**Background**

Dust, pollen and bird droppings cut the yield of solar panels on farm and factory roofs. Cleaning crews wash them by hand with poles, standing on wet glass. They need a radio-controlled tracked cleaning robot that drives over the panels and washes them while the operator stands clear. Water comes from a garden hose that the robot drags behind it.

**Goals**

- Brush at least 950 mm of glass in one pass and leave no dirty water standing.
- Travel at 20 m/min or more.
- Work on wet glass at slopes up to 15 degrees, and stay put there when stopped.
- Run three hours on a charge. The battery comes out without tools.
- Cross gaps of 30 mm between modules unaided, but stop at the end of a row, where the roof may lie only 30 mm below the glass.
- Stop all drives within one second of losing the radio signal.
- Let the crew change a worn brush or track on site with hand tools.

**Constraints**

- At most 1350 mm wide, 1100 mm long and 300 mm high; the reach of any hose guide doesn't count towards width and length.
- At most 60 kg with its battery, carried by two people.
- Module clamps stand up to 8 mm above the glass; nothing under the body may touch them.
- Water: DN10 hose, mains pressure up to 6 bar, about 20 L/min. The hose weighs on the robot with 25 N and drags with up to 100 N, from any direction.
- Outdoor use in spray and sun, IP44.
- 300 robots a year, at a middle price.
- The maker is a small sheet-metal and machining shop. It has no budget for injection moulds or casting dies, and assembly is by hand.

---

**What the slope and the hose ask for**

The worst case is a climb at 15 degrees on wet glass with the hose pulling back. I budget 48.1 kg, but a sum over the pieces comes nearer 53 kg, so I check torque with the heavy figure and grip with the light one.

- Pull: (520 + 25) N × sin 15° = 141 N, plus 100 N of hose and up to 10 N of squeegee, makes 251 N.
- Grip: at 48.1 kg the pull is 239 N on 480 N of normal load, a friction coefficient of 0.50.

The hose matters almost as much as the slope, so its path and the tread get as much care as the motors.

**A roller in front, a blade behind**

Two disc brushes could cover 950 mm, but each would be 475 mm across. In place of a 136 mm roller they add about 340 mm to the length, and the robot passes 1100 mm. I choose a roller with bristles over 1062 mm.

Six fan nozzles at 200 mm pitch wet the glass ahead of it. Their 110 degree fans are about 400 mm wide at the glass, so neighbours overlap. Together they pass 20 L/min at 4 bar.

A 1220 mm silicone blade follows and covers the brushed strip with 79 mm to spare at each side. Two knobs let it rise 16 mm for transport.

**Keeping the hose off the tracks**

A hose fixed at the rear gets driven over as soon as the robot reverses. I put a swivel on the front cover with a cranked arm reaching 862 mm, which leads the hose in at least 200 mm outside the frame at the sides and rear.

The load on the swivel's bushes is 25 N × 0.86 m + 100 N × 0.045 m + the arm's own weight, about 29 N m. In the 18 × 2 mm stainless tube that is roughly 80 MPa at the socket. Two flanged polymer bushes carry it at 5.4 MPa of a rated 35. At the cover the moment grows to 37 N m, too much for 1.5 mm sheet, so a 4 mm aluminium plate underneath takes it to four spacers on the frame.

**Driving and holding on wet glass**

A smooth belt on a drum could slip when wet. I use steel-corded T10 timing belts, 90 mm wide, with a grooved rubber facing and a V-guide that keeps them on the wheels.

At the belt's pitch radius of 44.6 mm, 251 N shared by two tracks needs 5.6 N m each. The 150 W gearmotor gives 8 N m rated and 16 N m peak. At 80 rpm the robot does 22 m/min.

A planetary gearbox would waste less power but would need a brake on the slope. A self-locking 40:1 worm holds without one, and I accept its 45% efficiency. Peak torque puts 47 MPa of shear in the plain 12 mm end of the stainless shaft; what the key seat's notch adds in fatigue is still to be worked out, and may call for a stronger steel. A 6002 bearing and a flange unit support the pulley on both sides.

**A brush that can be set and changed**

The brush gearmotor gives 3.7 N m at about 450 rpm, or 54 N at the bristle tips. It lies behind the beam and drives through a 5 mm pitch toothed belt; in line with the roller, its 150 mm would stick out past the end plate. The controller turns the brush the way the tracks run, so it helps to pull.

The core is an extruded aluminium tube, 32 mm outside, which sags about 0.2 mm under the roller's weight. Two ribs drive seven bought segments. With the left end plate and one collar off, they slide out.

The head pivots on its upper bracket bolts and rests on two M6 screws 32 mm below them. The brush lies 160 mm ahead, so one turn moves it 5 mm. Four M8 bolts then clamp the setting.

**Frame and covers for 300 a year**

Sawn steel tube and laser-cut, folded sheet need no moulds. Two 30 × 90 × 2 mm cross tubes, two 3 mm inner plates, a floor and a gutter are welded, dip-primed and powder coated. The outer rails are bolted on, because the belts must come off sideways. The head's beam, plates and hood are aluminium to keep weight off the front. Wheels are turned acetal; shafts and axles are turned stainless bar. The track pulleys are sawn from extruded toothed bar, so the shop cuts no teeth; it faces, bores, grooves and keys them.

The floor lies 15 mm above the glass. Both covers close on 6 mm sponge squeezed by 1.5 mm, and five duckbill valves drain the bay.

**Power, cables and stopping**

The mean draw is 265 W: 130 for the tracks, 126 for the brush at half torque, 7 for coil and logic, with the rest rounding. Three hours take 795 Wh of the 1008 Wh pack. That counts climbs and descents as equal; climbing all the time would empty it sooner.

Battery leads are 6 mm², and the positive one runs to a 60 A fuse; the three motor peaks add up to 52 A. Sensor leads run inside the cross tubes and through sealing grommets. The brush cable has a plug behind the beam, so the head can leave the body.

The receiver's relay sits in series with the contactor coil. Loss of signal therefore cuts the power without help from the controller. So does a latching stop button on the front cover, which lies in the same circuit.

Four ultrasonic sensors look down from the cross tubes. At the first missing echo the controller slows to a crawl. It lets 40 mm without an echo pass as a gap, then has 45 mm more to stop the robot. Together that is the 85 mm between a sensor and the nearest end axle.

**Order of assembly and service**

The welded frame takes its sensors first, then drives, wheels, belts and outer rails. The flange bearings are tightened only then, where the shaft holds them. Electrics, front cover, track covers and the eyes for the safety line follow. The bare beam is bolted on while a socket still reaches all four bolts, and the head is built on it.

For a new belt, the front cover is raised to free the idler's inner end, the track cover and outer rail come off, and the idler slides back. The battery needs only the lid latch, two wing nuts and its plug.

**Check against the brief**

- Brushed width: met, 1062 mm. A dry finish is to be tested.
- Size: met, 1220 × 962 × 267 mm, the height taken over the hose coupling.
- Mass: met, 48.1 kg budgeted and about 53 kg summed. To be weighed. Two people lift about 26.5 kg each by the side handles; its balance there is to be worked out.
- Speed: met between gaps, 22 m/min at the motors' rated speed. The mean over a row is to be tested, as the robot must slow at every gap; to keep 20 m/min, the crawl may cost 0.3 s a metre.
- Slope: torque is met, 5.6 N m a track of 8 rated; scrub in a turn, 0.6 × 526 N × 0.49 m / (4 × 0.51 m) = 76 N, makes it 9 of the 16 peak. One track's tread slips at about 7, though, so sharp turns uphill at full hose drag must be avoided. Grip is to be tested on a tilt table: I assume 0.6 for the tread against the 0.50 needed, and a stalled brush could use up all of that margin, so the controller must then stop the tracks. The worms lock the tracks when stopped; holding then rests on the same grip.
- Run time: three hours at the mean draw by calculation, with 21% left; to be tested. Battery without tools: met.
- Gaps: the tracks, with 490 mm on the glass, bridge 30 mm, and the controller passes 40 mm; how the blade crosses them is to be tested. Row end: a surface more than 16 mm below the glass reads as an edge. Downhill with the hose pulling along, 0.6 × 480 N − 229 N leaves 59 N for braking, so the stop takes about 55 mm, and more when backing, as the brush is then still on the glass and pushes. The 45 mm left after a gap would be 10 mm short, so the controller slows to a crawl at the first missing echo, which gives the stop all 85 mm, and when backing it brakes the brush too. Even then a friction coefficient of 0.56 instead of 0.6 uses up all 85 mm, before any delay in the sensor, so the sensors must sit further out; stopping downhill on wet glass is to be tested.
- Radio loss: the relay cuts the power after 0.5 s; whether the brush then runs down in the 0.5 s left is to be tested, and if not it needs a brake.
- Clamps: met between the tracks, with 11 mm under the drain valves, under the sensors, with 14 mm, and right beside the belts, with 15 mm. Flanges on the road wheels would hang 5 mm above the glass there and could touch a clamp. Road wheels, idlers and drive pulleys therefore have none and, at 88 mm, end within the belt's 90 mm; whether the V-guide alone holds the belt is to be tested.
- Water: the link hose is rated 8 bar and the coupling 10 bar; the joints are to be leak-tested. 20 L/min needs 4 bar at the nozzles; the loss on the way there is to be worked out. IP44: to be tested. Sun: not shown; the worms' heat stays in the closed bay, so the battery's temperature must be calculated.
- Brush and track changes: met with hand tools; the time is to be tested.
- Volume: suited to 300 a year without moulds or casting dies. Price: not costed.

A stop button on the remote alone is no help to someone beside the robot, so there is a second one on the front cover. The hose arm passes about 42 mm above it, room for a flat hand; if a gloved one can't strike it, the button must move.

A robot that slides off the roof can kill, so each end of the rear tube carries a 10 mm stainless plate with an eye, and the safety line goes to the uphill one. A robot hanging over the edge pulls with 520 N, and its hose with 25 N and 100 N: 645 N, or up to 1290 N when a taut line catches it suddenly. Pulling sideways 36 mm above the upper bolt, that puts 164 MPa in the plate, which yields at about 205 MPa. A slack line would be hit harder, and isn't covered; that stays open until a shock absorber for it is sized. The line must be kept taut from uphill, or the tracks run over it as they would over a hose; whether it stays clear of the hose arm, and how it lies over the hood on a climb, is to be tested.

Weak spots: the front cover opens only with the arm and link hose off. The blade may catch in a gap; I expect it to buckle at 93 N, before the 150 N that would lift the robot's rear. This is open and needs a test; if it fails, the blade must be softer.

design.py (build123d, millimetres) builds the pieces and their assembly, and ends with product, the parts list, where each made piece names the folder of its shop programs. Its other words: bodies: what moves as one, the first standing still; joins: how the copies of a body hold; joints: a tree, each at 0 in the pose drawn; stops: copies that meet at the end of a range; couples: gears, screws, belts and cables; rolls: how it runs on the floor; cables: drawn only; order: each copy with the way it comes from, and how far; show: about six seconds of the product at work; along: threaded on before the wire is fixed; slings: cloth or cord fast to two bodies; yearly: how many are made in a year; spec: the ratings, loads, sizes and flows of such a product; drives: what moves each axis; tolerances: datums, sizes and fits that matter, by piece. Part 1 of 4:

FILE: design.py
"""Tracked solar panel cleaning robot: body on two covered tracks, hooded roller brush with spray bar, rear squeegee."""
import math
from math import cos, radians, sin, tan

from build123d import *

# x runs to the robot's right, y forward, z up from the glass.

# ---- Frame: two cross tubes, two inner plates, the floor of the bay and a gutter, welded
HALF_WIDTH, HALF_LENGTH = 350, 345
TUBE_W, TUBE_H, TUBE_WALL, TUBE_R = 30, 90, 2, 4
FRAME_Z = 65
DECK_Z = FRAME_Z + TUBE_H / 2
TUBE_Y = HALF_LENGTH - TUBE_W / 2
BAY_Y = HALF_LENGTH - TUBE_W
PLATE_T, FRAME_CAP_T = 6, 8  # brackets and end plates; the caps that take their bolts
FRAME_CAP_PLAY = 0.2  # all round, in the tube's bore
INNER_X, INNER_T = 200, 3  # track side of the inner plates
BAY_X = INNER_X - INNER_T
COAMING_Z, FRONT_COAMING_Z = 123, 130.5  # rims for the gaskets of the lid and of the front cover
FLOOR_Z, FLOOR_T = 15, 1
GUTTER_Y, GUTTER_W, GUTTER_T = 85, 54, 2
DRAIN_D, DRAINS = 8, [(0, 0)] + [(sx * 185, sy * 302) for sx in (-1, 1) for sy in (-1, 1)]  # one lies lowest on any slope
TUBE_DRAIN_D, TUBE_DRAIN_X = 10, (-328, 0, 328)  # they also let the primer in and out
SHIM_T, SHIM_W = 1, 20  # room for the coats and the welder's scatter; the fitter takes 0.5, 1 or 1.5 as the gap asks
RAIL_X, RAIL_T, RAIL_FLANGE = 323, 2, 24  # track side of the outer rails
RAIL_BOLT_X = 337
FRONT_BOLT_Z, REAR_BOLT_Z = (71, 92), (50, 92)
SHAFT_WINDOW_D = 22
THREAD_MOUTH = 0.3
RIVET_NUT = {3: (5, 9), 4: (6, 10), 5: (7, 11), 6: (9, 15)}  # shank and length
RIVET_HOLE = {d: round(shank + 0.3, 1) for d, (shank, _) in RIVET_NUT.items()}  # 0.1 over the shank once primer and powder are on
PRESS = 0.02  # interference of keys, pins and bearing rings in metal
CLEAR = {3: 3.4, 4: 4.5, 5: 5.5, 6: 6.6, 8: 9}
FINE_HOLE = 8.4  # ISO 273 fine for M8: it sets the height of the unsprung wheels and of the brush head's pivot
PITCH = {3: 0.5, 4: 0.7, 5: 0.8, 6: 1, 8: 1.25}
WASHER = {4: (4.3, 9, 0.8), 5: (5.3, 10, 1), 6: (6.4, 12, 1.6), 8: (8.4, 16, 1.6), 16: (17, 30, 3)}  # ISO 7089
WIDE_WASHER = {6: (6.4, 16, 1.6), 8: (8.4, 21, 2)}
LOCK_WASHER = {5: (5.1, 9.2, 1.2), 6: (6.1, 11.8, 1.6), 8: (8.1, 14.8, 2)}  # DIN 127 B

# ---- Tracks: self-tracking T10 belts of 126 teeth on pulleys of 28
AXLE_Y, AXLE_Z = 245, 50
BELT_PITCH, PULLEY_TEETH, PULLEY_D, BELT_W, TOOTH_H = 10, 28, 87.3, 90, 2.5
BELT_TOOTH, PULLEY_GAP, GAP_DEPTH = (5.3, 3.5), (6.6, 4.2), 2.6  # widths at the rim and at the far end
BELT_T = AXLE_Z - PULLEY_D / 2 + TOOTH_H
GUIDE_W, GUIDE_H, GUIDE_ANGLE, GUIDE_PLAY = 13, 6.5, 38, 0.5  # V-guide K13 on the belt's land, and its room in the grooves
TREAD_GROOVE, TREAD_RIBS = 3, 4  # as wide as deep: across the facing at every second tooth, and between its ribs
TRACK_MID = 54  # from the inner plate
TREAD_W = WHEEL_W = 88  # wheels and pulleys end 1 mm inside the belt's edges, so that none can touch a clamp
IDLER_D = PULLEY_D - 2 * TOOTH_H
ROAD_Z, ROAD_Y = 30, (-156, -52, 52, 156)
ROAD_D = 2 * (ROAD_Z - BELT_T)
RETURN_Y, RETURN_Z = 5, 2 * AXLE_Z - ROAD_Z
WHEEL_BORE, WHEEL_PRESS = 25, 0.16  # acetal outgrows a bearing's ring by 0.16 between 20 and 70 C
B6002, B6001 = (15, 20.4, 32, 9), (12, 17.1, 28, 8)  # bore, inner ring, outside, width
AXLE_D, SHORT_AXLE_L, LONG_AXLE_L, AXLE_THREAD, AXLE_SPARE = 15, 113, RAIL_X - INNER_X, 17, 3
AXLE_FLATS, AXLE_FLAT_L = 13, 7
CLIP_GROOVE_D, CLIP_D, CLIP_T, CLIP_GAP = 12, 23, 1.3, 0.3  # DIN 6799
CARRIER_T, CARRIER_R = 3, 13
TENSION_TRAVEL, TENSION_T, TENSION_H, TENSION_REACH, JACK_OFFSET = 6, 2, 24, 41, 12
IDLER_RETREAT, INNER_TAIL = 20, 34  # with the outer rail off, the idler goes so far back that the belt's guide passes over the wheels
PULLEY_HUB_R, PULLEY_RIM_R, PULLEY_SPOKE, PULLEY_LEAD_IN = 15, 33, 11, 0.5
SHAFT_D, SHAFT_COLLAR_D, GEAR_SHAFT_D, SHAFT_FILLET = 15, 20, 12, 1
PULLEY_KEY, GEAR_KEY = (5, 40), (4, 30)  # DIN 6885: width and height, length
KEY_DEPTH, KEY_RISE = {4: 2.5, 5: 3}, {4: 1.8, 5: 2.3}  # in the shaft, in the hub
HOUSING_D, HOUSING_L, HOUSING_SPIGOT_D, HOUSING_SPIGOT_L = 64, 14, 38, 2.5
GEARBOX_SIZE, GEARBOX_W, GEARBOX_PCD, GEARBOX_PILOT_D, GEARBOX_PILOT_L = 64, 42, 50, 36, 2
WORM_OFFSET, TRACK_MOTOR_D, TRACK_MOTOR_END = 25, 60, 150
GEARBOX_MID = -(INNER_T + HOUSING_L + GEARBOX_W / 2)  # from the inner plate
KFL_BOLTS, KFL_L, KFL_D, KFL_FLANGE_T, KFL_BOSS_H, KFL_H, KFL_RING_D, KFL_SET_Z = 53, 67, 42, 6.5, 13, 18.5, 23, 15.7  # KFL002
KFL_RAIL_HOLE = 8  # with the 7 mm holes of its flange, the bearing floats 1.5 mm each way until its screws are tightened
SPACER_BORE, SPACER_L = SHAFT_D + 0.5, LONG_AXLE_L - KFL_H - TRACK_MID - TREAD_W / 2

# ---- Covers
COVER_T = 1.5
TRACK_COVER_Y, TRACK_COVER_LIP, DECK_SCREW_X = 338, 14, (230, 312)
YELLOW_X, SKIRT_Z = 203, 112.5
COVER_Y0, COVER_SCREW_X, COVER_SCREW_Y = 79, 188, (100, 324)
COVER_SPACER_L, BACKING_T, BACKING_BAR, BACKING_BRIDGE, BACKING_RIM = 25, 4, 28, 100, 8
COVER_Z = DECK_Z + COVER_SPACER_L + BACKING_T + COVER_T
COVER_Y = (COVER_Y0 + HALF_LENGTH) / 2
LID_Y1, LID_Z = 71, 129
LID_Y = (LID_Y1 - HALF_LENGTH) / 2
STAY_AT = (-148, -184)  # the screw that holds the lid's stay
STAY_D, STAY_EYE_T, STAY_Z = 2, 1, 114
GASKET_T, GASKET_W, GASKET_R = 6, 8, 2  # soft closed-cell EPDM sponge, 35 kPa at its squeeze of a quarter
SEAL_T, SEAL_GAP = 1, 0.8  # flat seals under the latch, the meter, the antenna and the stop button, free and squeezed
PROP_X, PROP_FOOT, PROP_HEAD, PROP_D, PROP_EYE_L = -190, (160, 105), (284, 120), 10, 12  # the front cover's ratchet stay
LUG_W = 20
HINGE_L, HINGE_LEAF, HINGE_T, HINGE_D, HINGE_HOLE_X, HINGE_HOLE_Z, LID_OPENS = 36, 15, 1.5, 5, 11, 9.5, 105
HINGE_Z = (DECK_Z + SKIRT_Z) / 2
LID_HINGE_X, COVER_HINGE_X = (-130, 130), (-180, 0, 180)
LATCH_Y, LATCH_L, LATCH_W, LATCH_T, LATCH_PIVOT_X, LATCH_BARREL_D, LATCH_STUD_X = 25, 122, 28, 4, 34, 20, (-45, 0)
CAM_T, CAM_REACH, CAM_W, CAM_SQUARE, CAM_WING, CAM_RAMP = 3, 41, 18, 8, 19, 25
CAM_Z = DECK_Z - GUTTER_T - CAM_T
HANDLE_SPAN, HANDLE_X, HANDLE_ROD, HANDLE_RISE, HANDLE_BEND = 128, 339, 8, 31, 13
POST_AF, POST_H, POST_PIVOT = 14, 18, 13
LEFT_HANDLE_FOLD = 90
LINE_EYE_Z, LINE_EYE_W, LINE_EYE_T, LINE_EYE_D = 122, 26, 10, 14  # for the safety line
ANTENNA_AT, ANTENNA_THREAD, ANTENNA_H, ANTENNA_L = (-143, 294), 8, 27, 88
METER_AT, METER_D, METER_THREAD, METER_DEPTH = (66, 292), 40, 30, 26
SWITCH_AT, SWITCH_SIZE, SWITCH_THREAD, SWITCH_DEPTH = (139, 294), (30, 34), 22, 28
STOP_AT, STOP_D, STOP_H, STOP_DEPTH = (150, 138), 40, 28, 30  # the stop button has the main switch's thread

# ---- Hose swivel and arm
SWIVEL_FLANGE_D, SWIVEL_FLANGE_T, SWIVEL_PCD, SWIVEL_BODY_D, SWIVEL_BODY_H = 100, 5, 82, 45, 34
PORT_Z, SWIVEL_ROOM_Z = 18, 9
G14, G18 = (13.16, 1.337, 11.8), (9.73, 0.907, 8.8)  # pipe threads: major diameter, pitch, tap drill
SPINDLE_D, SPINDLE_BORE, SPINDLE_FOOT, COLLAR_H, CAP_THREAD, CAP_THREAD_L = 20, 10, 10, 12, 16, 15
COLLAR_FLATS = 27
SLEEVE_D, SLEEVE_L, SLEEVE_PLAY = 30, 46, 0.3  # length and play over the flanges of its bushes
BUSH_D, BUSH_L, BUSH_FLANGE_T, SLEEVE_BORE = 23, 7, 1.5, 20.4  # flanged bush ISO 3547 20 x 23 x 7; between the two the metals don't touch
RECESS_D, RECESS_L, RECESS_RAMP, CROSS_HOLE_D = 23, 14, 2.5, 8
FOOT_SEAL_DEPTH = 1.5  # O-ring 20 x 2 under the collar
ORING_CORD, ORING_GROOVE_D, ORING_GROOVE_W, ORING_OFFSET = 2, 17.2, 2.7, 11.5
ARM_Z = COVER_Z + SWIVEL_BODY_H + COLLAR_H + SLEEVE_L / 2
ARM_D, ARM_WALL, ARM_BEND_R, ARM_CRANK, ARM_RISE, ARM_KNEE, ARM_END, ARM_THREAD_L = 18, 2, 36, 30, 45, 125, 806, 12
ARM_START, ARM_ANGLE = 19, -26
SOCKET_D, SOCKET_L, SOCKET_BORE = 22, 12, 10
COUPLING_L = 66

# ---- Brush head
HEAD_X, HEAD_L = -18, 1100
BEAM_Y, BEAM_Z, BEAM_H, BEAM_BOLT_DZ = 386, 82, 80, 24
BEAM_WALL, BEAM_CAP_T, ACCESS_D = 3, 12, 10  # aluminium
BEAM_TOP, BEAM_REAR = BEAM_Z + BEAM_H / 2, BEAM_Y - TUBE_W / 2
BRACKET_Z, BRACKET_BOLT_Z = (44, 112), (58, 86)
# The head pivots on the upper bracket bolts, and its weight lays two bite screws against the front tube. A turn of them lets the brush down 5 mm; their lock nuts
# keep the setting while the head is off, and the four bracket bolts clamp it. Here the bristles just touch the glass; they work half a turn lower.
BITE_RANGE, BITE_SCREW_X, BITE_SCREW_Z = (-5, 15), 320, 54
DOWEL_D, DOWEL_L, DOWEL_OUT, DOWEL_SPAN, DOWEL_PLAY = 4, 10, 3, 28, 0.1  # they clock the end plates on the beam
BRACKET_X = HALF_WIDTH + SHIM_T  # inner faces
BRUSH_Y, BRUSH_D = 490, 136
BRUSH_Z = BRUSH_D / 2
NOSE_R, BOSS_D, BOSS_T, BOSS_LIP_D, BOSS_PCD, BOSS_THREAD, BOSS_SPARE = 32, 50, 10, 24, 39, 7.1, 1.1
BOSS_SEAT = B6001[3] + 0.15
CORE_D, CORE_BORE, CORE_SEAT_D, CORE_L, CORE_RIB = 32, 24.4, 25, 1064, (5, 2)  # two ribs drive the segments
SLEEVES, SLEEVE_HUB_D, SLEEVE_GAP, TUFT_RINGS, TUFTS = 7, 42, 1, 8, 45  # the gaps take up the hubs' growth in the sun
BRUSH_COLLAR_L = 8
STUB_SPIGOT_L, STUB_PRESS, STUB_PIN_Z, STUB_COLLAR_L, STUB_NECK_D, STUB_SHOULDER_D, STUB_FLOAT = 40, 0.04, 15, 9, 22, 16, 1.5
STUB_GAP, STUB_PIN_D = (HEAD_L - CORE_L) / 2, 5
IDLE_JOURNAL_L, DRIVE_JOURNAL_L = 19, 30
HOOD_T, HOOD_Z, HOOD_SLOPE, HOOD_FOOT_Y, HOOD_SCREW_X = 2, 178, 54, 400, (422, 520)
CHEEK_W, CHEEK_Z = 24, 112
BAR_Y, BAR_D, BAR_WALL, PLUG_THREAD, PLUG_L, PLUG_D = 537, 25, 4, 20, 12, 30
PLUG_TAPPED, PLUG_DRILLED = PLUG_L + 1, PLUG_L + 4
BAR_Z = HOOD_Z - BAR_D / 2
NOZZLES, NOZZLE_PITCH, NOZZLE_TILT = 6, 200, 20
INLET_BOSS_D, INLET_BOSS_H, INLET_THREAD_L = 20, 14, 11
ELBOW_H, ELBOW_REACH, FITTING_L, FITTING_GRIP, HOSE_D, HOSE_BORE = 20, 22, 27, 16, 12, 9
HOSE_LEAD, HOSE_BOW, HOSE_BEND_R = 23, 42, 75  # from each fitting to the link hose's corner, and its bow to the left
# HTD 5M drive, 30 teeth on both pulleys and a belt of 450 mm
HTD_PITCH, HTD_TEETH, HTD_D, HTD_W, HTD_FLANGE_D, HTD_BELT_W, HTD_CENTRES, HTD_GAP = 5, 30, 46.6, 19, 52, 15, 150, 1
BRUSH_KEY = (4, 14)
DRIVE_TILT = math.degrees(math.asin((BEAM_Z - BRUSH_Z) / HTD_CENTRES))
MOTOR_Y = BRUSH_Y - HTD_CENTRES * cos(radians(DRIVE_TILT))
BRUSH_MOTOR_D, BRUSH_MOTOR_L, BRUSH_MOTOR_PCD, BRUSH_MOTOR_PILOT_D, MOTOR_SLOT = 56, 150, 45, 24, 3
GUARD_R, GUARD_DEPTH, GUARD_T, GUARD_POSTS = 42, 35, 1.5, (40, 112)
BOX_L, BOX_Y, BOX_T, BOX_LAP, BOX_SCREW_X = 155, 307, 2, 26, (395, 505)
BOX_DROP, HOOD_LAP = 0.5, 6  # the hood's foot laps over the box and sheds its water on it
BRUSH_CABLE_X, BRUSH_CABLE_Y, BRUSH_CABLE_Z = 140, 358, 77
CONNECTOR_AT, CONNECTOR_D, CONNECTOR_L, CLIP_OFFSET, CLIP_FOOT = (160, 362, 100), 15, 40, 20, 16  # it passes the holes of the slit grommets

# ---- Squeegee, centred on the brush
SQUEEGEE_L, SQUEEGEE_TOP, SQUEEGEE_FLANGE, SQUEEGEE_LEG, SQUEEGEE_T = 1220, 84, 25, 48, 2
KNOB_X, KNOB_Z, KNOB_D, SQUEEGEE_POST_L, SQUEEGEE_LIFT = 260, 72, 33, 35, 16
POST_SLEEVE = 8.4, 12, TUBE_W - TUBE_WALL  # keeps the post's bolt from crushing the tube
POST_SLEEVE_HOLE = POST_SLEEVE[1] + 0.5
SQUEEGEE_Y = -HALF_LENGTH - SQUEEGEE_POST_L  # front face of the rail's leg
BLADE_T, BLADE_BEND_R, BLADE_TRAIL, STRIP_H, STRIP_T, BLADE_SCREWS, BLADE_SCREW_PITCH = 3, 30, 50, 12, 5, 7, 188
STRIP_Z = SQUEEGEE_TOP - SQUEEGEE_LEG + STRIP_H / 2

# ---- Electrics in the bay
BATTERY, BATTERY_Y, BATTERY_POST_X, BATTERY_POST_L, BATTERY_PLUG_Z = (180, 260, 83), -160, 98, 85, 42
BATTERY_VOLTS = 25.2
PLUG_SHELL = 26, 13  # QS8
CRADLE_T, CRADLE_WALL, BATTERY_BAR_W, BATTERY_BAR_T, BATTERY_PAD_T = 1.5, 30, 30, 3, 3
CRADLE_Z = FLOOR_Z + FLOOR_T
BATTERY_Z = CRADLE_Z + CRADLE_T
CHASSIS, CHASSIS_Y, CHASSIS_T, CHASSIS_LIFT = (320, 190), 213, 5, 8
CHASSIS_SCREWS = [(sx * 94, CHASSIS_Y + sy * 87) for sx in (-1, 1) for sy in (-1, 1)]
CHASSIS_Z = FLOOR_Z + CHASSIS_LIFT + CHASSIS_T
EAR_T, EAR_L = 3, 10
# housings on the chassis plate: width, length and height, and where they stand
DRIVER, DRIVERS_AT = (56, 76, 28), [(-128, 168), (128, 168), (60, 168)]
FUSE_HOLDER, FUSE_HOLDER_AT = (32, 50, 20), (-71, 162)
BUS_BLOCK, BUS_BLOCK_AT = (46, 76, 26), (-10, 168)
CONTACTOR, CONTACTOR_AT = (40, 44, 42), (60, 262)
RECEIVER, RECEIVER_AT = (34, 46, 18), (-130, 262)
TERMINAL_H = 6
BOARD, BOARD_AT, BOARD_R, BOARD_T, BOARD_LIFT = (100, 70), (-30, 262), 3, 1.6, 20
BOARD_HOLES = [(sx * 45, sy * 30) for sx in (-1, 1) for sy in (-1, 1)]
BOARD_PLUGS = {"left driver": (-30, -28), "brush driver": (-13, -28), "right driver": (4, -28), "coil": (19, -28), "meter": (32, -28),
               "front left": (-32, 28), "rear left": (-19, 28), "rear right": (-6, 28), "front right": (7, 28), "supply": (32, 28), "receiver": (-40, 10), "stop": (40, -5)}
SENSOR_X, SENSOR_D, SENSOR_L, SENSOR_Z, SENSOR_CABLE_Z, FRONT_GROMMET_X, REAR_GROMMET_X = 290, 12, 55, 14, 82, 100, 117
SOUND_TUBE = 9, 20  # bore, and how far up in it the transducer sits
EDGE_WINDOW = 25, 50  # only an echo from between these distances counts as panel; the glass lies at 34
SENSOR_PLATE, SENSOR_PLATE_T, SENSOR_SCREW_SPAN, SENSOR_WINDOW_D = (48, 22), 2, 34, 21
CLIP_Y, CABLE_CLIP_H = (-230, -80, 45), 5
SMALL_GROMMET, BRACKET_GROMMET, LARGE_GROMMET, GROMMET_LIP = (3.6, 12, 17), (8.5, 16, 20), (8.2, 16, 21), 2  # bore, hole, flange
GROMMET_SQUEEZE = 0.5, 0.25  # of a sealing grommet: in its hole, and on each lip

UP, DOWN, FORWARD, BACK, RIGHT, LEFT = (0, 0, 1), (0, 0, -1), (0, 1, 0), (0, -1, 0), (1, 0, 0), (-1, 0, 0)
SIDES = (-1, 1)
ON_FLOOR = (Align.CENTER, Align.CENTER, Align.MIN)
HANGING = (Align.CENTER, Align.CENTER, Align.MAX)


# ---------------------------------------------------------------- modelling helpers
def at(x, y, z, axis=UP, x_dir=None):
    """A place whose z axis points along axis."""
    return Location(Plane((x, y, z), x_dir=x_dir or (FORWARD if axis[0] else RIGHT), z_dir=axis))


def polar(r, angle):
    return r * cos(radians(angle)), r * sin(radians(angle))


def on_circle(pcd, count, start=45):
    return [polar(pcd / 2, start + k * 360 / count) for k in range(count)]


def row(count, pitch):
    return [(k - (count - 1) / 2) * pitch for k in range(count)]


def outline(points, plane=Plane.XZ):
    """A closed sketch through points; on the XZ plane they are radius and height of a turned piece."""
    with BuildSketch(plane) as sketch:
        with BuildLine():
            Polyline(*points, close=True)
        make_face()
    return sketch.sketch


def hexagon(across_flats, z=0, turn=0):
    with BuildSketch(Plane.XY.offset(z)) as sketch:
        RegularPolygon(across_flats / 2, 6, major_radius=False, rotation=turn)
    return sketch.sketch


def folded(points, t, plane, radius=None):
    """The section of a folded sheet along its middle line, with an inside radius of one thickness."""
    with BuildSketch(plane) as sketch:
        with BuildLine():
            FilletPolyline(*points, radius=(radius or t) + t / 2)
        trace(line_width=t)
    return sketch.sketch


def holes(d, depth, spots, axis=UP):
    with Locations(*[at(*spot, axis) for spot in spots]):
        Hole(d / 2, depth)


def blind_thread(d, pitch, depth, spare):
    """A tapped hole down from z = 0, with its chamfer and the tap drill's spare depth and point."""
    r, c = round(d - pitch, 1) / 2, THREAD_MOUTH
    with BuildPart() as tool:
        revolve(outline([(0, 0), (d / 2 + c, 0), (d / 2, -c), (d / 2, -depth), (r, -depth), (r, -depth - spare), (0, -depth - spare - r * tan(radians(31)))]), Axis.Z)
    return tool.part


def keyway(key, shaft_d, z):
    """The P9 seat of a DIN 6885 key on the +y side of a shaft."""
    with BuildSketch(Plane((0, shaft_d / 2 - KEY_DEPTH[key[0]], z), x_dir=UP, z_dir=FORWARD)) as sketch:
        SlotOverall(key[1], key[0] - PRESS)
    return sketch.sketch


def keyed_bore(d, key_w):
    with BuildSketch() as sketch:
        Circle(d / 2)
        Rectangle(key_w, d / 2 + KEY_RISE[key_w], align=(Align.CENTER, Align.MIN))
    return sketch.sketch


def pan(length, width, t, depths, closed=True):
    """A sheet on z = 0 with flanges folded up at -x, +x, -y and +y (depth 0: none); closed corners lap with a hair gap."""
    bend, gap = 2 * t, 0.5
    x0, x1, y0, y1 = (s * (size / 2 - bend * bool(depth)) for s, size, depth in zip(SIDES * 2, (length, length, width, width), depths))
    with BuildPart() as part:
        extrude(outline([(x0, y0), (x1, y0), (x1, y1), (x0, y1)], Plane.XY), t, dir=UP)
        for k, depth in enumerate(depths):
            if not depth:
                continue
            s, half, (lo, hi) = SIDES[k % 2], (length, width)[k // 2] / 2, ((y0, y1), (x0, x1))[k // 2]
            way = (FORWARD, RIGHT)[k // 2]
            plane = lambda start: Plane.YZ.offset(start) if k > 1 else Plane.XZ.offset(-start)
            middle = s * (half - t / 2)
            extrude(folded([(middle - s * 2 * bend, t / 2), (middle, t / 2), (middle, depth)], t, plane(lo)), hi - lo, dir=way)
            ears = [closed * bool(other) * (bend if k > 1 else t - gap) for other in (depths[:2] if k > 1 else depths[2:])]
            leg = [(s * half, bend), (s * half, depth), (s * (half - t), depth), (s * (half - t), bend)]
            extrude(outline(leg, plane(lo - ears[0])), hi - lo + sum(ears), dir=way)
    return part.part


def box_tube(length, height, wall):
    with BuildPart() as part:
        with BuildSketch(Plane.YZ):
            RectangleRounded(TUBE_W, height, TUBE_R)
            RectangleRounded(TUBE_W - 2 * wall, height - 2 * wall, TUBE_R - wall, mode=Mode.SUBTRACT)
        extrude(amount=length / 2, both=True)
    return part.part


# ---------------------------------------------------------------- frame
def cross_tube(bolt_z, hinge_x, grommet_x):
    """What both cross tubes share; +y is the outer face."""
    face, top = TUBE_W / 2, TUBE_H / 2
    with BuildPart() as part:
        add(box_tube(2 * HALF_WIDTH, TUBE_H, TUBE_WALL))
        holes(RIVET_HOLE[4], TUBE_WALL, [(s * x, 0, top) for s in SIDES for x in DECK_SCREW_X])
        holes(CLEAR[6], TUBE_W, [(s * RAIL_BOLT_X, face, z - FRAME_Z) for s in SIDES for z in bolt_z], FORWARD)
        holes(RIVET_HOLE[3], TUBE_WALL, [(x + s * HINGE_HOLE_X, face, HINGE_Z - HINGE_HOLE_Z - FRAME_Z) for x in hinge_x for s in SIDES], FORWARD)
        holes(SMALL_GROMMET[1], TUBE_WALL, [(s * grommet_x, -face, SENSOR_CABLE_Z - FRAME_Z) for s in SIDES], BACK)
        holes(SENSOR_WINDOW_D, TUBE_WALL, [(s * SENSOR_X, 0, -top) for s in SIDES], DOWN)
        holes(RIVET_HOLE[4], TUBE_WALL, [(s * SENSOR_X + dx, 0, -top) for s in SIDES for dx in row(2, SENSOR_SCREW_SPAN)], DOWN)
        holes(TUBE_DRAIN_D, TUBE_WALL, [(x, 0, -top) for x in TUBE_DRAIN_X], DOWN)
    return part.part


def make_front_tube():
    face = TUBE_W / 2
    with BuildPart() as part:
        add(cross_tube(FRONT_BOLT_Z, COVER_HINGE_X, FRONT_GROMMET_X))
        holes(RIVET_HOLE[4], TUBE_WALL, [(s * COVER_SCREW_X, COVER_SCREW_Y[1] - TUBE_Y, TUBE_H / 2) for s in SIDES])
        holes(RIVET_HOLE[5], TUBE_WALL, [(s * x, -face, AXLE_Z - FRAME_Z) for s in SIDES for x in (RAIL_BOLT_X, BAY_X - JACK_OFFSET)], BACK)  # for the jack screws
        holes(LARGE_GROMMET[1], TUBE_W, [(BRUSH_CABLE_X, face, BRUSH_CABLE_Z - FRAME_Z)], FORWARD)
    return part.part


def make_rear_tube():
    with BuildPart() as part:
        add(cross_tube(REAR_BOLT_Z, LID_HINGE_X, REAR_GROMMET_X))
        holes(CLEAR[8], TUBE_WALL, [(s * KNOB_X, TUBE_W / 2, KNOB_Z - FRAME_Z) for s in SIDES], FORWARD)
        holes(POST_SLEEVE_HOLE, TUBE_WALL, [(s * KNOB_X, -TUBE_W / 2, KNOB_Z - FRAME_Z) for s in SIDES], BACK)
    return part.part


def make_frame_cap():
    """It is let into the tube's end, welded round on the end face and ground flush: the seam lies 9 mm from the holes for the rails and jacks, and under no washer or tab."""
    inset = TUBE_WALL + FRAME_CAP_PLAY
    with BuildPart() as part:
        with BuildSketch():
            RectangleRounded(TUBE_W - 2 * inset, TUBE_H - 2 * inset, TUBE_R - TUBE_WALL)
        extrude(amount=FRAME_CAP_T / 2, both=True)
        holes(8, FRAME_CAP_T, [(0, z - FRAME_Z, 0) for z in BRACKET_BOLT_Z])
    return part.part


def make_inner_plate():
    with BuildPart() as part:
        with BuildSketch():
            with Locations((0, FLOOR_Z)):
                Rectangle(2 * BAY_Y, COAMING_Z - FLOOR_Z, align=(Align.CENTER, Align.MIN))
            with Locations((BAY_Y, FRONT_COAMING_Z)):
                Rectangle(BAY_Y - GUTTER_Y, FRONT_COAMING_Z - COAMING_Z, align=(Align.MAX, Align.MAX))
            with Locations((GUTTER_Y, DECK_Z)):  # the gutter drains over the track covers
                Rectangle(GUTTER_W - 2 * GUTTER_T, TUBE_H, align=(Align.CENTER, Align.MIN), mode=Mode.SUBTRACT)
            with Locations((AXLE_Y + (TENSION_TRAVEL - IDLER_RETREAT) / 2, AXLE_Z)):
                SlotCenterToCenter(TENSION_TRAVEL + IDLER_RETREAT, CLEAR[8], mode=Mode.SUBTRACT)
        extrude(amount=INNER_T / 2, both=True)
        holes(FINE_HOLE, INNER_T, [(y, ROAD_Z, 0) for y in ROAD_Y] + [(RETURN_Y, RETURN_Z, 0)])
        holes(CLEAR[4], INNER_T, [(*PROP_FOOT, 0)])
        holes(HOUSING_SPIGOT_D + 0.3, INNER_T, [(-AXLE_Y, AXLE_Z, 0)])
        holes(CLEAR[5], INNER_T, [(y - AXLE_Y, z + AXLE_Z, 0) for y, z in on_circle(GEARBOX_PCD, 4)])
    return part.part


def make_bay_floor():
    play = 3  # the grommets and rivet nuts sit in the tubes, and clear these walls
    with BuildPart() as part:
        add(pan(2 * BAY_X, 2 * BAY_Y, FLOOR_T, (0, 0, COAMING_Z - FLOOR_Z, FRONT_COAMING_Z - FLOOR_Z)))
        holes(DRAIN_D, FLOOR_T, [(x, y, 0) for x, y in DRAINS])
        holes(7.1, FLOOR_T, [(x, y, 0) for x, y in CHASSIS_SCREWS])  # clinch standoffs M4
        holes(5, FLOOR_T, [(s * BATTERY_POST_X, BATTERY_Y, 0) for s in SIDES])  # clinch studs M5
        holes(SMALL_GROMMET[2] + play, FLOOR_T, [(s * x, y, SENSOR_CABLE_Z - FLOOR_Z) for s in SIDES for x, y in ((FRONT_GROMMET_X, BAY_Y), (REAR_GROMMET_X, -BAY_Y))], FORWARD)
        holes(LARGE_GROMMET[2] + play, FLOOR_T, [(BRUSH_CABLE_X, BAY_Y, BRUSH_CABLE_Z - FLOOR_Z)], FORWARD)
        holes(RIVET_NUT[5][0] + play, FLOOR_T, [(s * (BAY_X - JACK_OFFSET), BAY_Y, AXLE_Z - FLOOR_Z) for s in SIDES], FORWARD)
    return part.part


def make_gutter():
    legs = [rim - DECK_Z + GUTTER_T for rim in (COAMING_Z, FRONT_COAMING_Z)]
    with BuildPart() as part:
        add(pan(2 * BAY_X, GUTTER_W, GUTTER_T, (0, 0, *legs)))
        holes(RIVET_HOLE[4], GUTTER_T, [(s * COVER_SCREW_X, COVER_SCREW_Y[0] - GUTTER_Y, 0) for s in SIDES])
    return part.part


def make_drain_valve():
    """z = 0 is the top of the floor; the lips at its tip let water out and nothing in."""
    waist, under, over = DRAIN_D / 2 + GROMMET_SQUEEZE[0], GROMMET_SQUEEZE[1] - FLOOR_T, -GROMMET_SQUEEZE[1]
    with BuildPart() as part:
        revolve(outline([(0, -5), (1.5, -5), (3.5, -3), (DRAIN_D / 2 + 1, under), (waist, under), (waist, over), (7, over), (6.5, 1.5), (2.5, 1.5), (2.5, -2), (0, -4.5)]), Axis.Z)
    return part.part


RAIL_TAB_Z = AXLE_Z, *FRONT_BOLT_Z


def make_right_rail():
    """x runs forward, y up and z outward, from the middle of the frame on the web's inner face. It seats on the rear tube."""
    axle, edge = AXLE_Z - FRAME_Z, TUBE_H / 2
    with BuildPart() as part:
        with Locations((-SHIM_T / 2, 0)):
            add(pan(2 * BAY_Y - SHIM_T, TUBE_H, RAIL_T, (RAIL_FLANGE,) * 4, closed=False))
        with BuildSketch():
            with Locations((AXLE_Y, axle)):
                SlotCenterToCenter(2 * TENSION_TRAVEL, CLEAR[8])
        extrude(amount=RAIL_T, mode=Mode.SUBTRACT)
        holes(CLEAR[8], RAIL_T, [(RETURN_Y, RETURN_Z - FRAME_Z, 0)])
        holes(SHAFT_WINDOW_D, RAIL_T, [(-AXLE_Y, axle, 0)])
        holes(KFL_RAIL_HOLE, RAIL_T, [(-AXLE_Y + s * KFL_BOLTS / 2, axle, 0) for s in SIDES])
        tabs = [(BAY_Y - SHIM_T, z) for z in RAIL_TAB_Z] + [(-BAY_Y, z) for z in REAR_BOLT_Z]
        holes(CLEAR[6], RAIL_T, [(y, z - FRAME_Z, RAIL_BOLT_X - RAIL_X) for y, z in tabs], RIGHT)
        holes(CLEAR[5], RAIL_T, [(y, edge, HANDLE_X - RAIL_X) for y in row(2, HANDLE_SPAN)], FORWARD)
    return part.part


def make_left_rail():
    with BuildPart() as part:
        add(mirror(make_right_rail(), Plane.YZ, mode=Mode.PRIVATE))
    return part.part


def make_rail_shim():
    """y is the robot's z."""
    with BuildPart() as part:
        with BuildSketch():
            with Locations((0, (RAIL_TAB_Z[0] + RAIL_TAB_Z[-1]) / 2)):
                RectangleRounded(SHIM_W, RAIL_TAB_Z[-1] - RAIL_TAB_Z[0] + SHIM_W, 2)
        extrude(amount=SHIM_T)
        holes(CLEAR[6], SHIM_T, [(0, z, 0) for z in RAIL_TAB_Z])
    return part.part


def tension_plate(tail):
    t = TENSION_T
    with BuildPart() as part:
        extrude(folded([(-tail, t / 2), (TENSION_REACH - t / 2, t / 2), (TENSION_REACH - t / 2, JACK_OFFSET + 9)], t, Plane.XZ), TENSION_H / 2, both=True)
        fillet(part.edges().filter_by(Axis.Z).group_by(Axis.X)[0], 4)
        holes(CLEAR[8], t, [(0, 0, 0)])
        holes(CLEAR[5], t, [(TENSION_REACH, 0, JACK_OFFSET)], RIGHT)
    return part.part


def make_tension_plate():
    return tension_plate(TENSION_H / 2)


def make_inner_tension_plate():  # its tail shuts the long slot in the bay's wall
    return tension_plate(INNER_TAIL)


# ---------------------------------------------------------------- tracks
CLIP_Z = [TRACK_MID + s * (WHEEL_W / 2 + CLIP_GAP + CLIP_T / 2) for s in SIDES]


def axle(length):
    """A spanner holds it by the flats at its outer end."""
    r, groove, c = AXLE_D / 2 - 0.005, (CLIP_T + 0.05) / 2, 0.5
    grooves = [p for z in CLIP_Z for p in ((r, z - groove), (CLIP_GROOVE_D / 2, z - groove), (CLIP_GROOVE_D / 2, z + groove), (r, z + groove))]
    with BuildPart() as part:
        revolve(outline([(0, 0), (r - c, 0), (r, c), *grooves, (r, length - c), (r - c, length), (0, length)]), Axis.Z)
        with Locations(at(0, 0, 0, DOWN), at(0, 0, length)):
            add(blind_thread(8, PITCH[8], AXLE_THREAD, AXLE_SPARE), mode=Mode.SUBTRACT)
        with Locations(*[(0, y, length) for y in row(2, AXLE_FLATS + 2)]):
            Box(AXLE_D, 2, AXLE_FLAT_L, align=HANGING, mode=Mode.SUBTRACT)
    return part.part


def make_short_axle():
    return axle(SHORT_AXLE_L)


def make_long_axle():
    return axle(LONG_AXLE_L)


def guide_section(land, play=0):
    """Radius and height of the belt's V-guide where its land runs at that radius; with play, of the groove for it."""
    wide, deep = GUIDE_W / 2 + play, GUIDE_H + play
    narrow = wide - deep * tan(radians(GUIDE_ANGLE / 2))
    return [(land, -wide), (land - deep, -narrow), (land - deep, narrow), (land, wide)]


def track_wheel(tread_d):
    """It runs on the tips of the teeth, with the belt's guide in its groove; a 6002 bearing is pressed into each end."""
    seat, end, rim, c = (B6002[2] - WHEEL_PRESS) / 2, WHEEL_W / 2, tread_d / 2, 0.5
    half = [(WHEEL_BORE / 2, end - B6002[3]), (seat, end - B6002[3]), (seat, end - c), (seat + c, end), (rim - c, end), (rim, end - c)]
    with BuildPart() as part:
        revolve(outline(half + [(r, -z) for r, z in reversed(half)]), Axis.Z)
        revolve(outline(guide_section(tread_d / 2 + TOOTH_H, GUIDE_PLAY)), Axis.Z, mode=Mode.SUBTRACT)
    return part.part


def make_road_wheel():
    return track_wheel(ROAD_D)


def make_idler():
    return track_wheel(IDLER_D)


def make_carrier():
    """Ties the outer ends of the road wheels' axles to the axle of the return wheel."""
    low, shoulder, peak = ROAD_Z - CARRIER_R, ROAD_Z + CARRIER_R, RETURN_Z + CARRIER_R + 4
    ends = ROAD_Y[0] - CARRIER_R, ROAD_Y[-1] + CARRIER_R
    with BuildPart() as part:
        with BuildSketch() as sketch:
            Polygon((ends[0], low), (ends[1], low), (ends[1], shoulder), (RETURN_Y + 25, peak), (RETURN_Y - 25, peak), (ends[0], shoulder), align=None)
            fillet(sketch.vertices(), 10)
        extrude(amount=CARRIER_T / 2, both=True)
        holes(FINE_HOLE, CARRIER_T, [(y, ROAD_Z, 0) for y in ROAD_Y])
        holes(AXLE_D + 0.4, CARRIER_T, [(RETURN_Y, RETURN_Z, 0)])
    return part.part


def pulley_section():
    """The extruded T10 bar: teeth, hub, rim and three spokes."""
    r = PULLEY_D / 2
    with BuildSketch() as windows:
        Circle(PULLEY_RIM_R)
        Circle(PULLEY_HUB_R, mode=Mode.SUBTRACT)
        with PolarLocations(0, 3, 90):
            Rectangle(r, PULLEY_SPOKE, align=(Align.MIN, Align.CENTER), mode=Mode.SUBTRACT)
        fillet(windows.vertices(), 3)
    with BuildSketch() as sketch:
        Circle(r)
        with PolarLocations(r, PULLEY_TEETH):
            Polygon((0, PULLEY_GAP[0] / 2), (-GAP_DEPTH, PULLEY_GAP[1] / 2), (-GAP_DEPTH, -PULLEY_GAP[1] / 2), (0, -PULLEY_GAP[0] / 2), align=None, mode=Mode.SUBTRACT)
        add(windows.sketch, mode=Mode.SUBTRACT)
    return sketch.sketch


def make_drive_pulley():
    """A key reaches the gearbox's screws between its spokes."""
    with BuildPart() as part:
        extrude(pulley_section(), TREAD_W / 2, both=True)
        Hole(SHAFT_D / 2)
        chamfer(part.edges().filter_by(GeomType.CIRCLE).filter_by(lambda edge: abs(edge.radius - SHAFT_D / 2) < 0.01), PULLEY_LEAD_IN)
        extrude(keyed_bore(SHAFT_D, PULLEY_KEY[0]), TREAD_W, both=True, mode=Mode.SUBTRACT)
        groove = guide_section(PULLEY_D / 2, GUIDE_PLAY)
        revolve(outline(groove + [(PULLEY_D, z) for _, z in (groove[-1], groove[0])]), Axis.Z, mode=Mode.SUBTRACT)
    return part.part


SHAFT_ENDS = GEARBOX_MID - GEARBOX_W / 2, LONG_AXLE_L - 1


def make_drive_shaft():
    """z = 0 is the track side of the inner plate. Gearbox and inner bearing give it its line; the flange bearing is slid on it, and tightened to the rail last."""
    (z0, z1), c, lead_in = SHAFT_ENDS, 0.5, 0.3
    gear, seat, collar, r = GEAR_SHAFT_D / 2 - 0.005, SHAFT_D / 2 + 0.003, SHAFT_COLLAR_D / 2, SHAFT_D / 2 - 0.005
    step, pulley = -INNER_T - B6002[3] - 1, TRACK_MID - TREAD_W / 2
    with BuildPart() as part:
        revolve(outline([(0, z0), (gear - c, z0), (gear, z0 + c), (gear, step), (seat - lead_in, step), (seat, step + 1), (seat, -INNER_T), (collar, -INNER_T),
                         (collar, pulley), (r, pulley), (r, z1 - c), (r - c, z1), (0, z1)]), Axis.Z)
        fillet(part.edges().filter_by(GeomType.CIRCLE).filter_by_position(Axis.Z, step - c, step + c).sort_by(SortBy.RADIUS)[0], SHAFT_FILLET)
        extrude(keyway(PULLEY_KEY, SHAFT_D, TRACK_MID), SHAFT_D, mode=Mode.SUBTRACT)
        extrude(keyway(GEAR_KEY, GEAR_SHAFT_D, GEARBOX_MID), SHAFT_D, mode=Mode.SUBTRACT)
    return part.part


def make_shaft_spacer():
    with BuildPart() as part:
        Cylinder(SHAFT_COLLAR_D / 2, SPACER_L, align=ON_FLOOR)
        Hole(SPACER_BORE / 2)
    return part.part


def make_bearing_housing():
    """z = 0 bears on the inner plate; the gearbox's pilot sits in the other face."""
    seat, foot, c = (B6002[2] - PRESS) / 2, -HOUSING_L, 0.5
    pilot, spigot = GEARBOX_PILOT_D / 2 + 0.05, HOUSING_SPIGOT_D / 2
    with BuildPart() as part:
        revolve(outline([(WHEEL_BORE / 2, foot + GEARBOX_PILOT_L + 0.3), (pilot, foot + GEARBOX_PILOT_L + 0.3), (pilot, foot + c), (pilot + c, foot), (HOUSING_D / 2 - c, foot),
                         (HOUSING_D / 2, foot + c), (HOUSING_D / 2, 0), (spigot, 0), (spigot, HOUSING_SPIGOT_L - c), (spigot - c, HOUSING_SPIGOT_L), (seat + c, HOUSING_SPIGOT_L),
                         (seat, HOUSING_SPIGOT_L - c), (seat, -B6002[3]), (WHEEL_BORE / 2, -B6002[3])]), Axis.Z)
        holes(CLEAR[5], HOUSING_L, [(x, y, 0) for x, y in on_circle(GEARBOX_PCD, 4)])
    return part.part


def belt_spots(centres, r, pitch, teeth_round):
    """One place a tooth round an endless belt on two equal pulleys on the x axis; its x points outward."""
    spots = []
    for s in SIDES:
        spots += [at(-s * centres / 2 + s * k * pitch, s * r, 0, UP, (0, s, 0)) for k in range(round(centres / pitch))]
        for k in range(teeth_round // 2):
            x, y = polar(r, s * 90 - k * 360 / teeth_round)
            spots.append(at(s * centres / 2 + x, y, 0, UP, (x, y, 0)))
    return spots


def toothed_belt(centres, r_land, r_back, width, pitch, teeth_round, tooth, height):
    with BuildPart() as part:
        with BuildSketch():
            SlotCenterToCenter(centres, 2 * r_back)
            SlotCenterToCenter(centres, 2 * r_land, mode=Mode.SUBTRACT)
            with Locations(*belt_spots(centres, r_land, pitch, teeth_round)):
                Polygon((0.2, tooth[0] / 2), (-height, tooth[1] / 2), (-height, -tooth[1] / 2), (0.2, -tooth[0] / 2), align=None)
        extrude(amount=width / 2, both=True)
    return part.part


def round_track(section):
    """A section (radius, height) drawn all round the track."""
    with BuildPart() as part:
        for s in SIDES:
            face = outline(section, Plane((s * AXLE_Y, 0, 0), x_dir=(0, -s, 0), z_dir=(-s, 0, 0)))
            extrude(face, 2 * AXLE_Y)
            revolve(face, Axis((s * AXLE_Y, 0, 0), UP), 180)
    return part.part


def make_track_belt():
    """The grooves let the water out from under the blocks, which then grip wet glass with about 0.6."""
    centres, g = 2 * AXLE_Y, TREAD_GROOVE
    with BuildPart() as part:
        add(toothed_belt(centres, PULLEY_D / 2, AXLE_Z, BELT_W, BELT_PITCH, PULLEY_TEETH, BELT_TOOTH, TOOTH_H))
        add(round_track(guide_section(PULLEY_D / 2)))  # its notches are left off
        with Locations(*belt_spots(centres, AXLE_Z, BELT_PITCH, PULLEY_TEETH)[::2]):
            Box(2 * g, g, BELT_W, mode=Mode.SUBTRACT)
        with Locations(*[(0, 0, z) for z in row(TREAD_RIBS - 1, BELT_W / TREAD_RIBS)]):
            add(round_track([(AXLE_Z + dr, dz) for dr, dz in ((g, -g / 2), (-g, -g / 2), (-g, g / 2), (g, g / 2))]), mode=Mode.SUBTRACT)
    return part.part


def make_track_gearmotor():
    """x runs forward, y up, z along the hollow output shaft; both faces are alike."""
    half = GEARBOX_SIZE / 2
    with BuildPart() as part:
        with BuildSketch():
            RectangleRounded(GEARBOX_SIZE, GEARBOX_SIZE, 8)
        extrude(amount=GEARBOX_W / 2, both=True)
        Cylinder(GEARBOX_PILOT_D / 2, GEARBOX_W + 2 * GEARBOX_PILOT_L)
        r, end = TRACK_MOTOR_D / 2, TRACK_MOTOR_END
        worm = [(-half - 4, 0), (-half - 4, 14), (-half, 18), (half + 2, 18), (half + 2, r), (half + 12, r), (half + 12, r - 1), (end - 24, r - 1), (end - 24, r), (end - 2, r), (end, r - 2), (end, 0)]
        revolve(outline(worm, Plane((0, WORM_OFFSET, 0))), Axis((0, WORM_OFFSET, 0), RIGHT))
        Hole(SHAFT_COLLAR_D / 2 + 0.05)
        holes(5, 11, [(x, y, s * GEARBOX_W / 2) for x, y in on_circle(GEARBOX_PCD, 4) for s in SIDES])
    return part.part


def make_track_gearmotor_output():
    with BuildPart() as part:
        Cylinder(SHAFT_COLLAR_D / 2, GEARBOX_W + 2 * GEARBOX_PILOT_L)
        extrude(keyed_bore(GEAR_SHAFT_D, GEAR_KEY[0]), GEARBOX_W, both=True, mode=Mode.SUBTRACT)
    return part.part


def make_flange_bearing():
    with BuildPart() as part:
        with BuildSketch() as sketch:
            Polygon((KFL_L / 2 + 5, 0), (0, KFL_D / 2 + 4), (-KFL_L / 2 - 5, 0), (0, -KFL_D / 2 - 4), align=None)
            fillet(sketch.vertices().filter_by_position(Axis.Y, -1, 1), 7)
            fillet(sketch.vertices().filter_by_position(Axis.X, -1, 1), KFL_D / 2 - 1)
        extrude(amount=KFL_FLANGE_T)
        Cylinder(KFL_D / 2 - 3, KFL_BOSS_H, align=ON_FLOOR)
        Hole(KFL_RING_D / 2 + 0.05)
        holes(7, KFL_FLANGE_T, [(x, 0, 0) for x in row(2, KFL_BOLTS)])
    return part.part


def make_flange_bearing_insert():
    with BuildPart() as part:
        revolve(outline([(SHAFT_D / 2, 2), (KFL_RING_D / 2, 2), (KFL_RING_D / 2, KFL_H), (SHAFT_D / 2, KFL_H)]), Axis.Z)
        holes(4, 5, [(0, KFL_RING_D / 2, KFL_SET_Z)], FORWARD)
    return part.part


# ---------------------------------------------------------------- covers
def make_track_cover():
    """z = 0 is the underside, x = 0 the outer face of the lip."""
    t, inner = COVER_T, INNER_X + 0.5 - HALF_WIDTH
    with BuildPart() as part:
        extrude(outline([(inner, -TRACK_COVER_Y), (-2 * t, -TRACK_COVER_Y), (-2 * t, TRACK_COVER_Y), (inner, TRACK_COVER_Y)], Plane.XY), t, dir=UP)
        extrude(folded([(-5 * t, t / 2), (-t / 2, t / 2), (-t / 2, t - TRACK_COVER_LIP)], t, Plane.XZ), BAY_Y - 2, both=True)
        holes(CLEAR[4], t, [(x - HALF_WIDTH, s * TUBE_Y, 0) for x in DECK_SCREW_X for s in SIDES])
        holes(CLEAR[5], t, [(HANDLE_X - HALF_WIDTH, y, 0) for y in row(2, HANDLE_SPAN)])
    return part.part

def skirted(length, height, hinge_x, hinge_side):
    """A yellow cover with its top on z = 0, and holes for the hinges' clinch nuts in one skirt."""
    with BuildPart() as part:
        add(pan(2 * YELLOW_X, length, COVER_T, (height - SKIRT_Z,) * 4), rotation=(180, 0, 0))
        holes(4.2, COVER_T, [(x + s * HINGE_HOLE_X, hinge_side * length / 2, HINGE_Z + HINGE_HOLE_Z - height) for x in hinge_x for s in SIDES], FORWARD)
    return part.part


def make_front_cover():
    with BuildPart() as part:
        add(skirted(HALF_LENGTH - COVER_Y0, COVER_Z, COVER_HINGE_X, 1))
        holes(CLEAR[4], COVER_T, [(s * COVER_SCREW_X, y - COVER_Y, 0) for s in SIDES for y in COVER_SCREW_Y])
        holes(CLEAR[5], COVER_T, [(x, y, 0) for x, y in on_circle(SWIVEL_PCD, 4)])
        for (x, y), d in ((ANTENNA_AT, ANTENNA_THREAD), (METER_AT, METER_THREAD), (SWITCH_AT, SWITCH_THREAD), (STOP_AT, SWITCH_THREAD)):
            holes(d + 0.4, COVER_T, [(x, y - COVER_Y, 0)])
    return part.part


GASKET_Y = -BAY_Y - 3, GUTTER_Y - GUTTER_W / 2 + 5
COVER_GASKET_Y = GUTTER_Y + GUTTER_W / 2 - 5, BAY_Y + 4


def make_backing_plate():  # carries the swivel's moment to the frame, and the front cover's gasket
    windows = (COVER_GASKET_Y[0] + GASKET_W, COVER_Y - BACKING_BRIDGE / 2), (COVER_Y + BACKING_BRIDGE / 2, COVER_GASKET_Y[1] - GASKET_W)
    with BuildPart() as part:
        with BuildSketch():
            RectangleRounded(2 * INNER_X, COVER_SCREW_Y[1] - COVER_SCREW_Y[0] + 2 * BACKING_RIM, 5)
            for y0, y1 in windows:
                with Locations((0, (y0 + y1) / 2 - COVER_Y)):
                    RectangleRounded(2 * (INNER_X - BACKING_BAR), y1 - y0, 5, mode=Mode.SUBTRACT)
        extrude(amount=BACKING_T)
        holes(CLEAR[4], BACKING_T, [(s * COVER_SCREW_X, y - COVER_Y, 0) for s in SIDES for y in COVER_SCREW_Y])
        holes(CLEAR[5], BACKING_T, [(x, y, 0) for x, y in on_circle(SWIVEL_PCD, 4)])
    return part.part


def make_stay_lug():
    """The origin is its hole; y points up to the backing plate."""
    with BuildPart() as part:
        with BuildSketch():
            Circle(LUG_W / 2)
            Rectangle(LUG_W, DECK_Z + COVER_SPACER_L - PROP_HEAD[1], align=(Align.CENTER, Align.MIN))
        extrude(amount=BACKING_T)
        Hole(CLEAR[4] / 2)
    return part.part


PROP_L = math.dist(PROP_FOOT, PROP_HEAD)


def prop_half(d, start, end, eye, z0):
    """A length of the stay along x, with its tapped eye at x = eye."""
    with BuildPart() as part:
        with Locations(at(start, 0, 0, RIGHT)):
            Cylinder(d / 2, end - start, align=ON_FLOOR)
        with Locations((eye, 0, (z0 + PROP_EYE_L / 2) / 2)):
            Cylinder(PROP_D / 2, PROP_EYE_L / 2 - z0)
            Hole(2)
    return part.part


def make_cover_stay_tube():
    """Its pawl holds the cover at any notch up to 60 degrees, short of the hood, until it is lifted to the end."""
    with BuildPart() as part:
        add(prop_half(PROP_D - 1, 3, PROP_L - 15, 0, -BAY_X - PROP_X))
        holes(PROP_D - 3.8, PROP_L - 25, [(PROP_L - 15, 0, 0)], RIGHT)
    return part.part


def make_cover_stay_rod():
    return prop_half(PROP_D - 4, 15, PROP_L - 3, PROP_L, -PROP_EYE_L / 2)


def make_blanking_plug():  # the two inner plates are alike, and the right one has no stay
    r = CLEAR[4] / 2 + 0.2
    with BuildPart() as part:
        revolve(outline([(0, -INNER_T - GROMMET_LIP), (r - 0.7, -INNER_T - GROMMET_LIP), (r + 0.5, -INNER_T), (r, -INNER_T), (r, 0), (4, 0), (3.5, 1.5), (0, 1.5)]), Axis.Z)
    return part.part


def make_lid():
    with BuildPart() as part:
        add(skirted(LID_Y1 + HALF_LENGTH, LID_Z, LID_HINGE_X, -1))
        holes(LATCH_BARREL_D + 0.4, COVER_T, [(LATCH_PIVOT_X, LATCH_Y - LID_Y, 0)])
        holes(CLEAR[4], COVER_T, [(x, LATCH_Y - LID_Y, 0) for x in LATCH_STUD_X] + [(STAY_AT[0], STAY_AT[1] - LID_Y, 0)])
    return part.part


def gasket(ends):
    length = ends[1] - ends[0]
    with BuildPart() as part:
        with BuildSketch():
            RectangleRounded(2 * INNER_X, length, GASKET_R)
            RectangleRounded(2 * (INNER_X - GASKET_W), length - 2 * GASKET_W, GASKET_R, mode=Mode.SUBTRACT)
        extrude(amount=GASKET_T)
    return part.part


def make_lid_gasket():
    return gasket(GASKET_Y)


def make_cover_gasket():
    return gasket(COVER_GASKET_Y)


STAY_ENDS = Vector(*STAY_AT, LID_Z - COVER_T), Vector(-BAY_X, RETURN_Y, RETURN_Z)
LID_PIN = Vector(0, -HALF_LENGTH - HINGE_D / 2, HINGE_Z)
STAY_L = (LID_PIN + (STAY_ENDS[0] - LID_PIN).rotate(Axis.X, LID_OPENS) - STAY_ENDS[1]).length


def make_lid_stay():
    """A cord that is taut with the lid open, so that a push doesn't prise the hinges; it lies in a bight over the left track motor."""
    (lid, axle_end), x, tail = STAY_ENDS, -BAY_X + 12, 14
    start, end = Vector(lid.X, lid.Y + 4, STAY_Z), axle_end + (1.3, -tail, 0)
    way = lambda y: [start, Vector(lid.X, y, STAY_Z), Vector(x, y, STAY_Z), Vector(x, -60, STAY_Z), end + (0, -12, 0), end]
    spare = STAY_L - tail - sum((b - a).length for a, b in zip(way(lid.Y - 1), way(lid.Y - 1)[1:]))
    with BuildPart() as part:
        with BuildLine() as path:
            FilletPolyline(*way(lid.Y - spare / 2), radius=8)
        with BuildSketch(Plane(start, z_dir=BACK)):
            Circle(STAY_D / 2)
        sweep(path=path.line)
        with Locations(at(*axle_end, RIGHT, BACK)):
            add(ring(*WASHER[8][:2], STAY_EYE_T))
            with Locations((5, 0, 0)):
                Box(tail - 4, 4, STAY_EYE_T, align=(Align.MIN, Align.CENTER, Align.MIN))
            with Locations((tail - 2, 0, 0)):
                Box(7, 4, 2.8, align=ON_FLOOR)
    return part.part


def make_stay_gripper():
    drop = STAY_ENDS[0].Z - STAY_Z
    with BuildPart() as part:
        Cylinder(4, drop + 3, align=HANGING)
        holes(4, 9, [(0, 0, 0)])
        holes(STAY_D + 0.05, 4, [(0, 0, -drop)], FORWARD)
    return part.part


def hinge_half(up):
    """The pin lies on the x axis and the mounting face at y = -HINGE_D / 2; the upper leaf has the middle knuckle."""
    r, third, gap = HINGE_D / 2, HINGE_L / 3, 0.1
    with BuildPart() as part:
        with Locations((0, HINGE_T / 2 - r, up * HINGE_LEAF / 2)):
            Box(HINGE_L, HINGE_T, HINGE_LEAF)
        with Locations(*[(x, 0, 0) for x in (row(2, 2 * third) if up > 0 else [0])]):
            Cylinder(r + gap, third + 2 * gap, rotation=(0, 90, 0), mode=Mode.SUBTRACT)
        with Locations(*[(x, 0, 0) for x in ([0] if up > 0 else row(2, 2 * third))]):
            Cylinder(r, third, rotation=(0, 90, 0))
        if up > 0:
            Cylinder(1.05, HINGE_L, rotation=(0, 90, 0), mode=Mode.SUBTRACT)
            with Locations(*[(x, 0, 0) for x in row(2, HINGE_L - 4)]):
                Box(4.4, 12, 12, mode=Mode.SUBTRACT)
        else:
            Cylinder(1, HINGE_L, rotation=(0, 90, 0))
            with Locations(*[Location((x, 0, 0), (-LID_OPENS, 0, 0)) * Pos(0, 1 - r, 3) for x in row(2, HINGE_L - 4)]):  # lugs that stop the lid
                Box(4, 2, 5)
        holes(CLEAR[3], HINGE_T, [(x, -r, up * HINGE_HOLE_Z) for x in row(2, 2 * HINGE_HOLE_X)], FORWARD)
    return part.part


def make_hinge_base():
    return hinge_half(-1)


def make_hinge_leaf():
    return hinge_half(1)


def sector(r, start, sweep_angle, z):
    with BuildSketch(Plane.XY.offset(z)) as sketch:
        with BuildLine():
            CenterArc((0, 0), r, start, sweep_angle)
            Polyline(polar(r, start), (0, 0), polar(r, start + sweep_angle))
        make_face()
    return sketch.sketch


LATCH_Z = LID_Z + SEAL_GAP
LATCH_DROP = LATCH_Z - CAM_Z - CAM_T


def make_latch_body():
    """The pivot is the z axis, and z = 0 lies on its seal."""
    with BuildPart() as part:
        with BuildSketch():
            with Locations((-LATCH_PIVOT_X, 0)):
                SlotOverall(LATCH_L, LATCH_W)
        extrude(amount=LATCH_T)
        fillet(part.edges().group_by(Axis.Z)[-1], 2)
        Cylinder(LATCH_BARREL_D / 2, LATCH_DROP - 0.5, align=HANGING)
        with Locations(*[(x - LATCH_PIVOT_X, 0, 0) for x in LATCH_STUD_X]):
            Cylinder(2, 9, align=HANGING)
        Hole(6.05)
        extrude(sector(8.6, 0, 120, -LATCH_DROP), 4.2, dir=UP, mode=Mode.SUBTRACT)  # quarter-turn stop
    return part.part


def make_latch_seal():
    with BuildPart() as part:
        with BuildSketch():
            with Locations((-LATCH_PIVOT_X, 0)):
                SlotOverall(LATCH_L, LATCH_W)
        extrude(amount=SEAL_T)
        Hole(LATCH_BARREL_D / 2)
        holes(4, SEAL_T, [(x - LATCH_PIVOT_X, 0, 0) for x in LATCH_STUD_X])
    return part.part


def make_latch_handle():
    with BuildPart() as part:
        with BuildSketch(Plane.XY.offset(LATCH_T + 0.1)):
            with Locations((-LATCH_PIVOT_X - 3, 0)):
                SlotOverall(98, 18)
        extrude(amount=3.5)
        fillet(part.edges().group_by(Axis.Z)[-1], 1.5)
        with Locations((-2 * LATCH_PIVOT_X - 4, 0, LATCH_T + 1)):  # key button
            Cylinder(6, 3.6, align=ON_FLOOR)
        with Locations((0, 0, -LATCH_DROP)):
            Cylinder(6, LATCH_DROP + LATCH_T + 1, align=ON_FLOOR)
            Box(CAM_SQUARE, CAM_SQUARE, CAM_T - 0.3, align=HANGING)
        extrude(sector(8.4, 0, 30, -LATCH_DROP), 4, dir=UP)
        holes(5, 12, [(0, 0, -LATCH_DROP)])
    return part.part
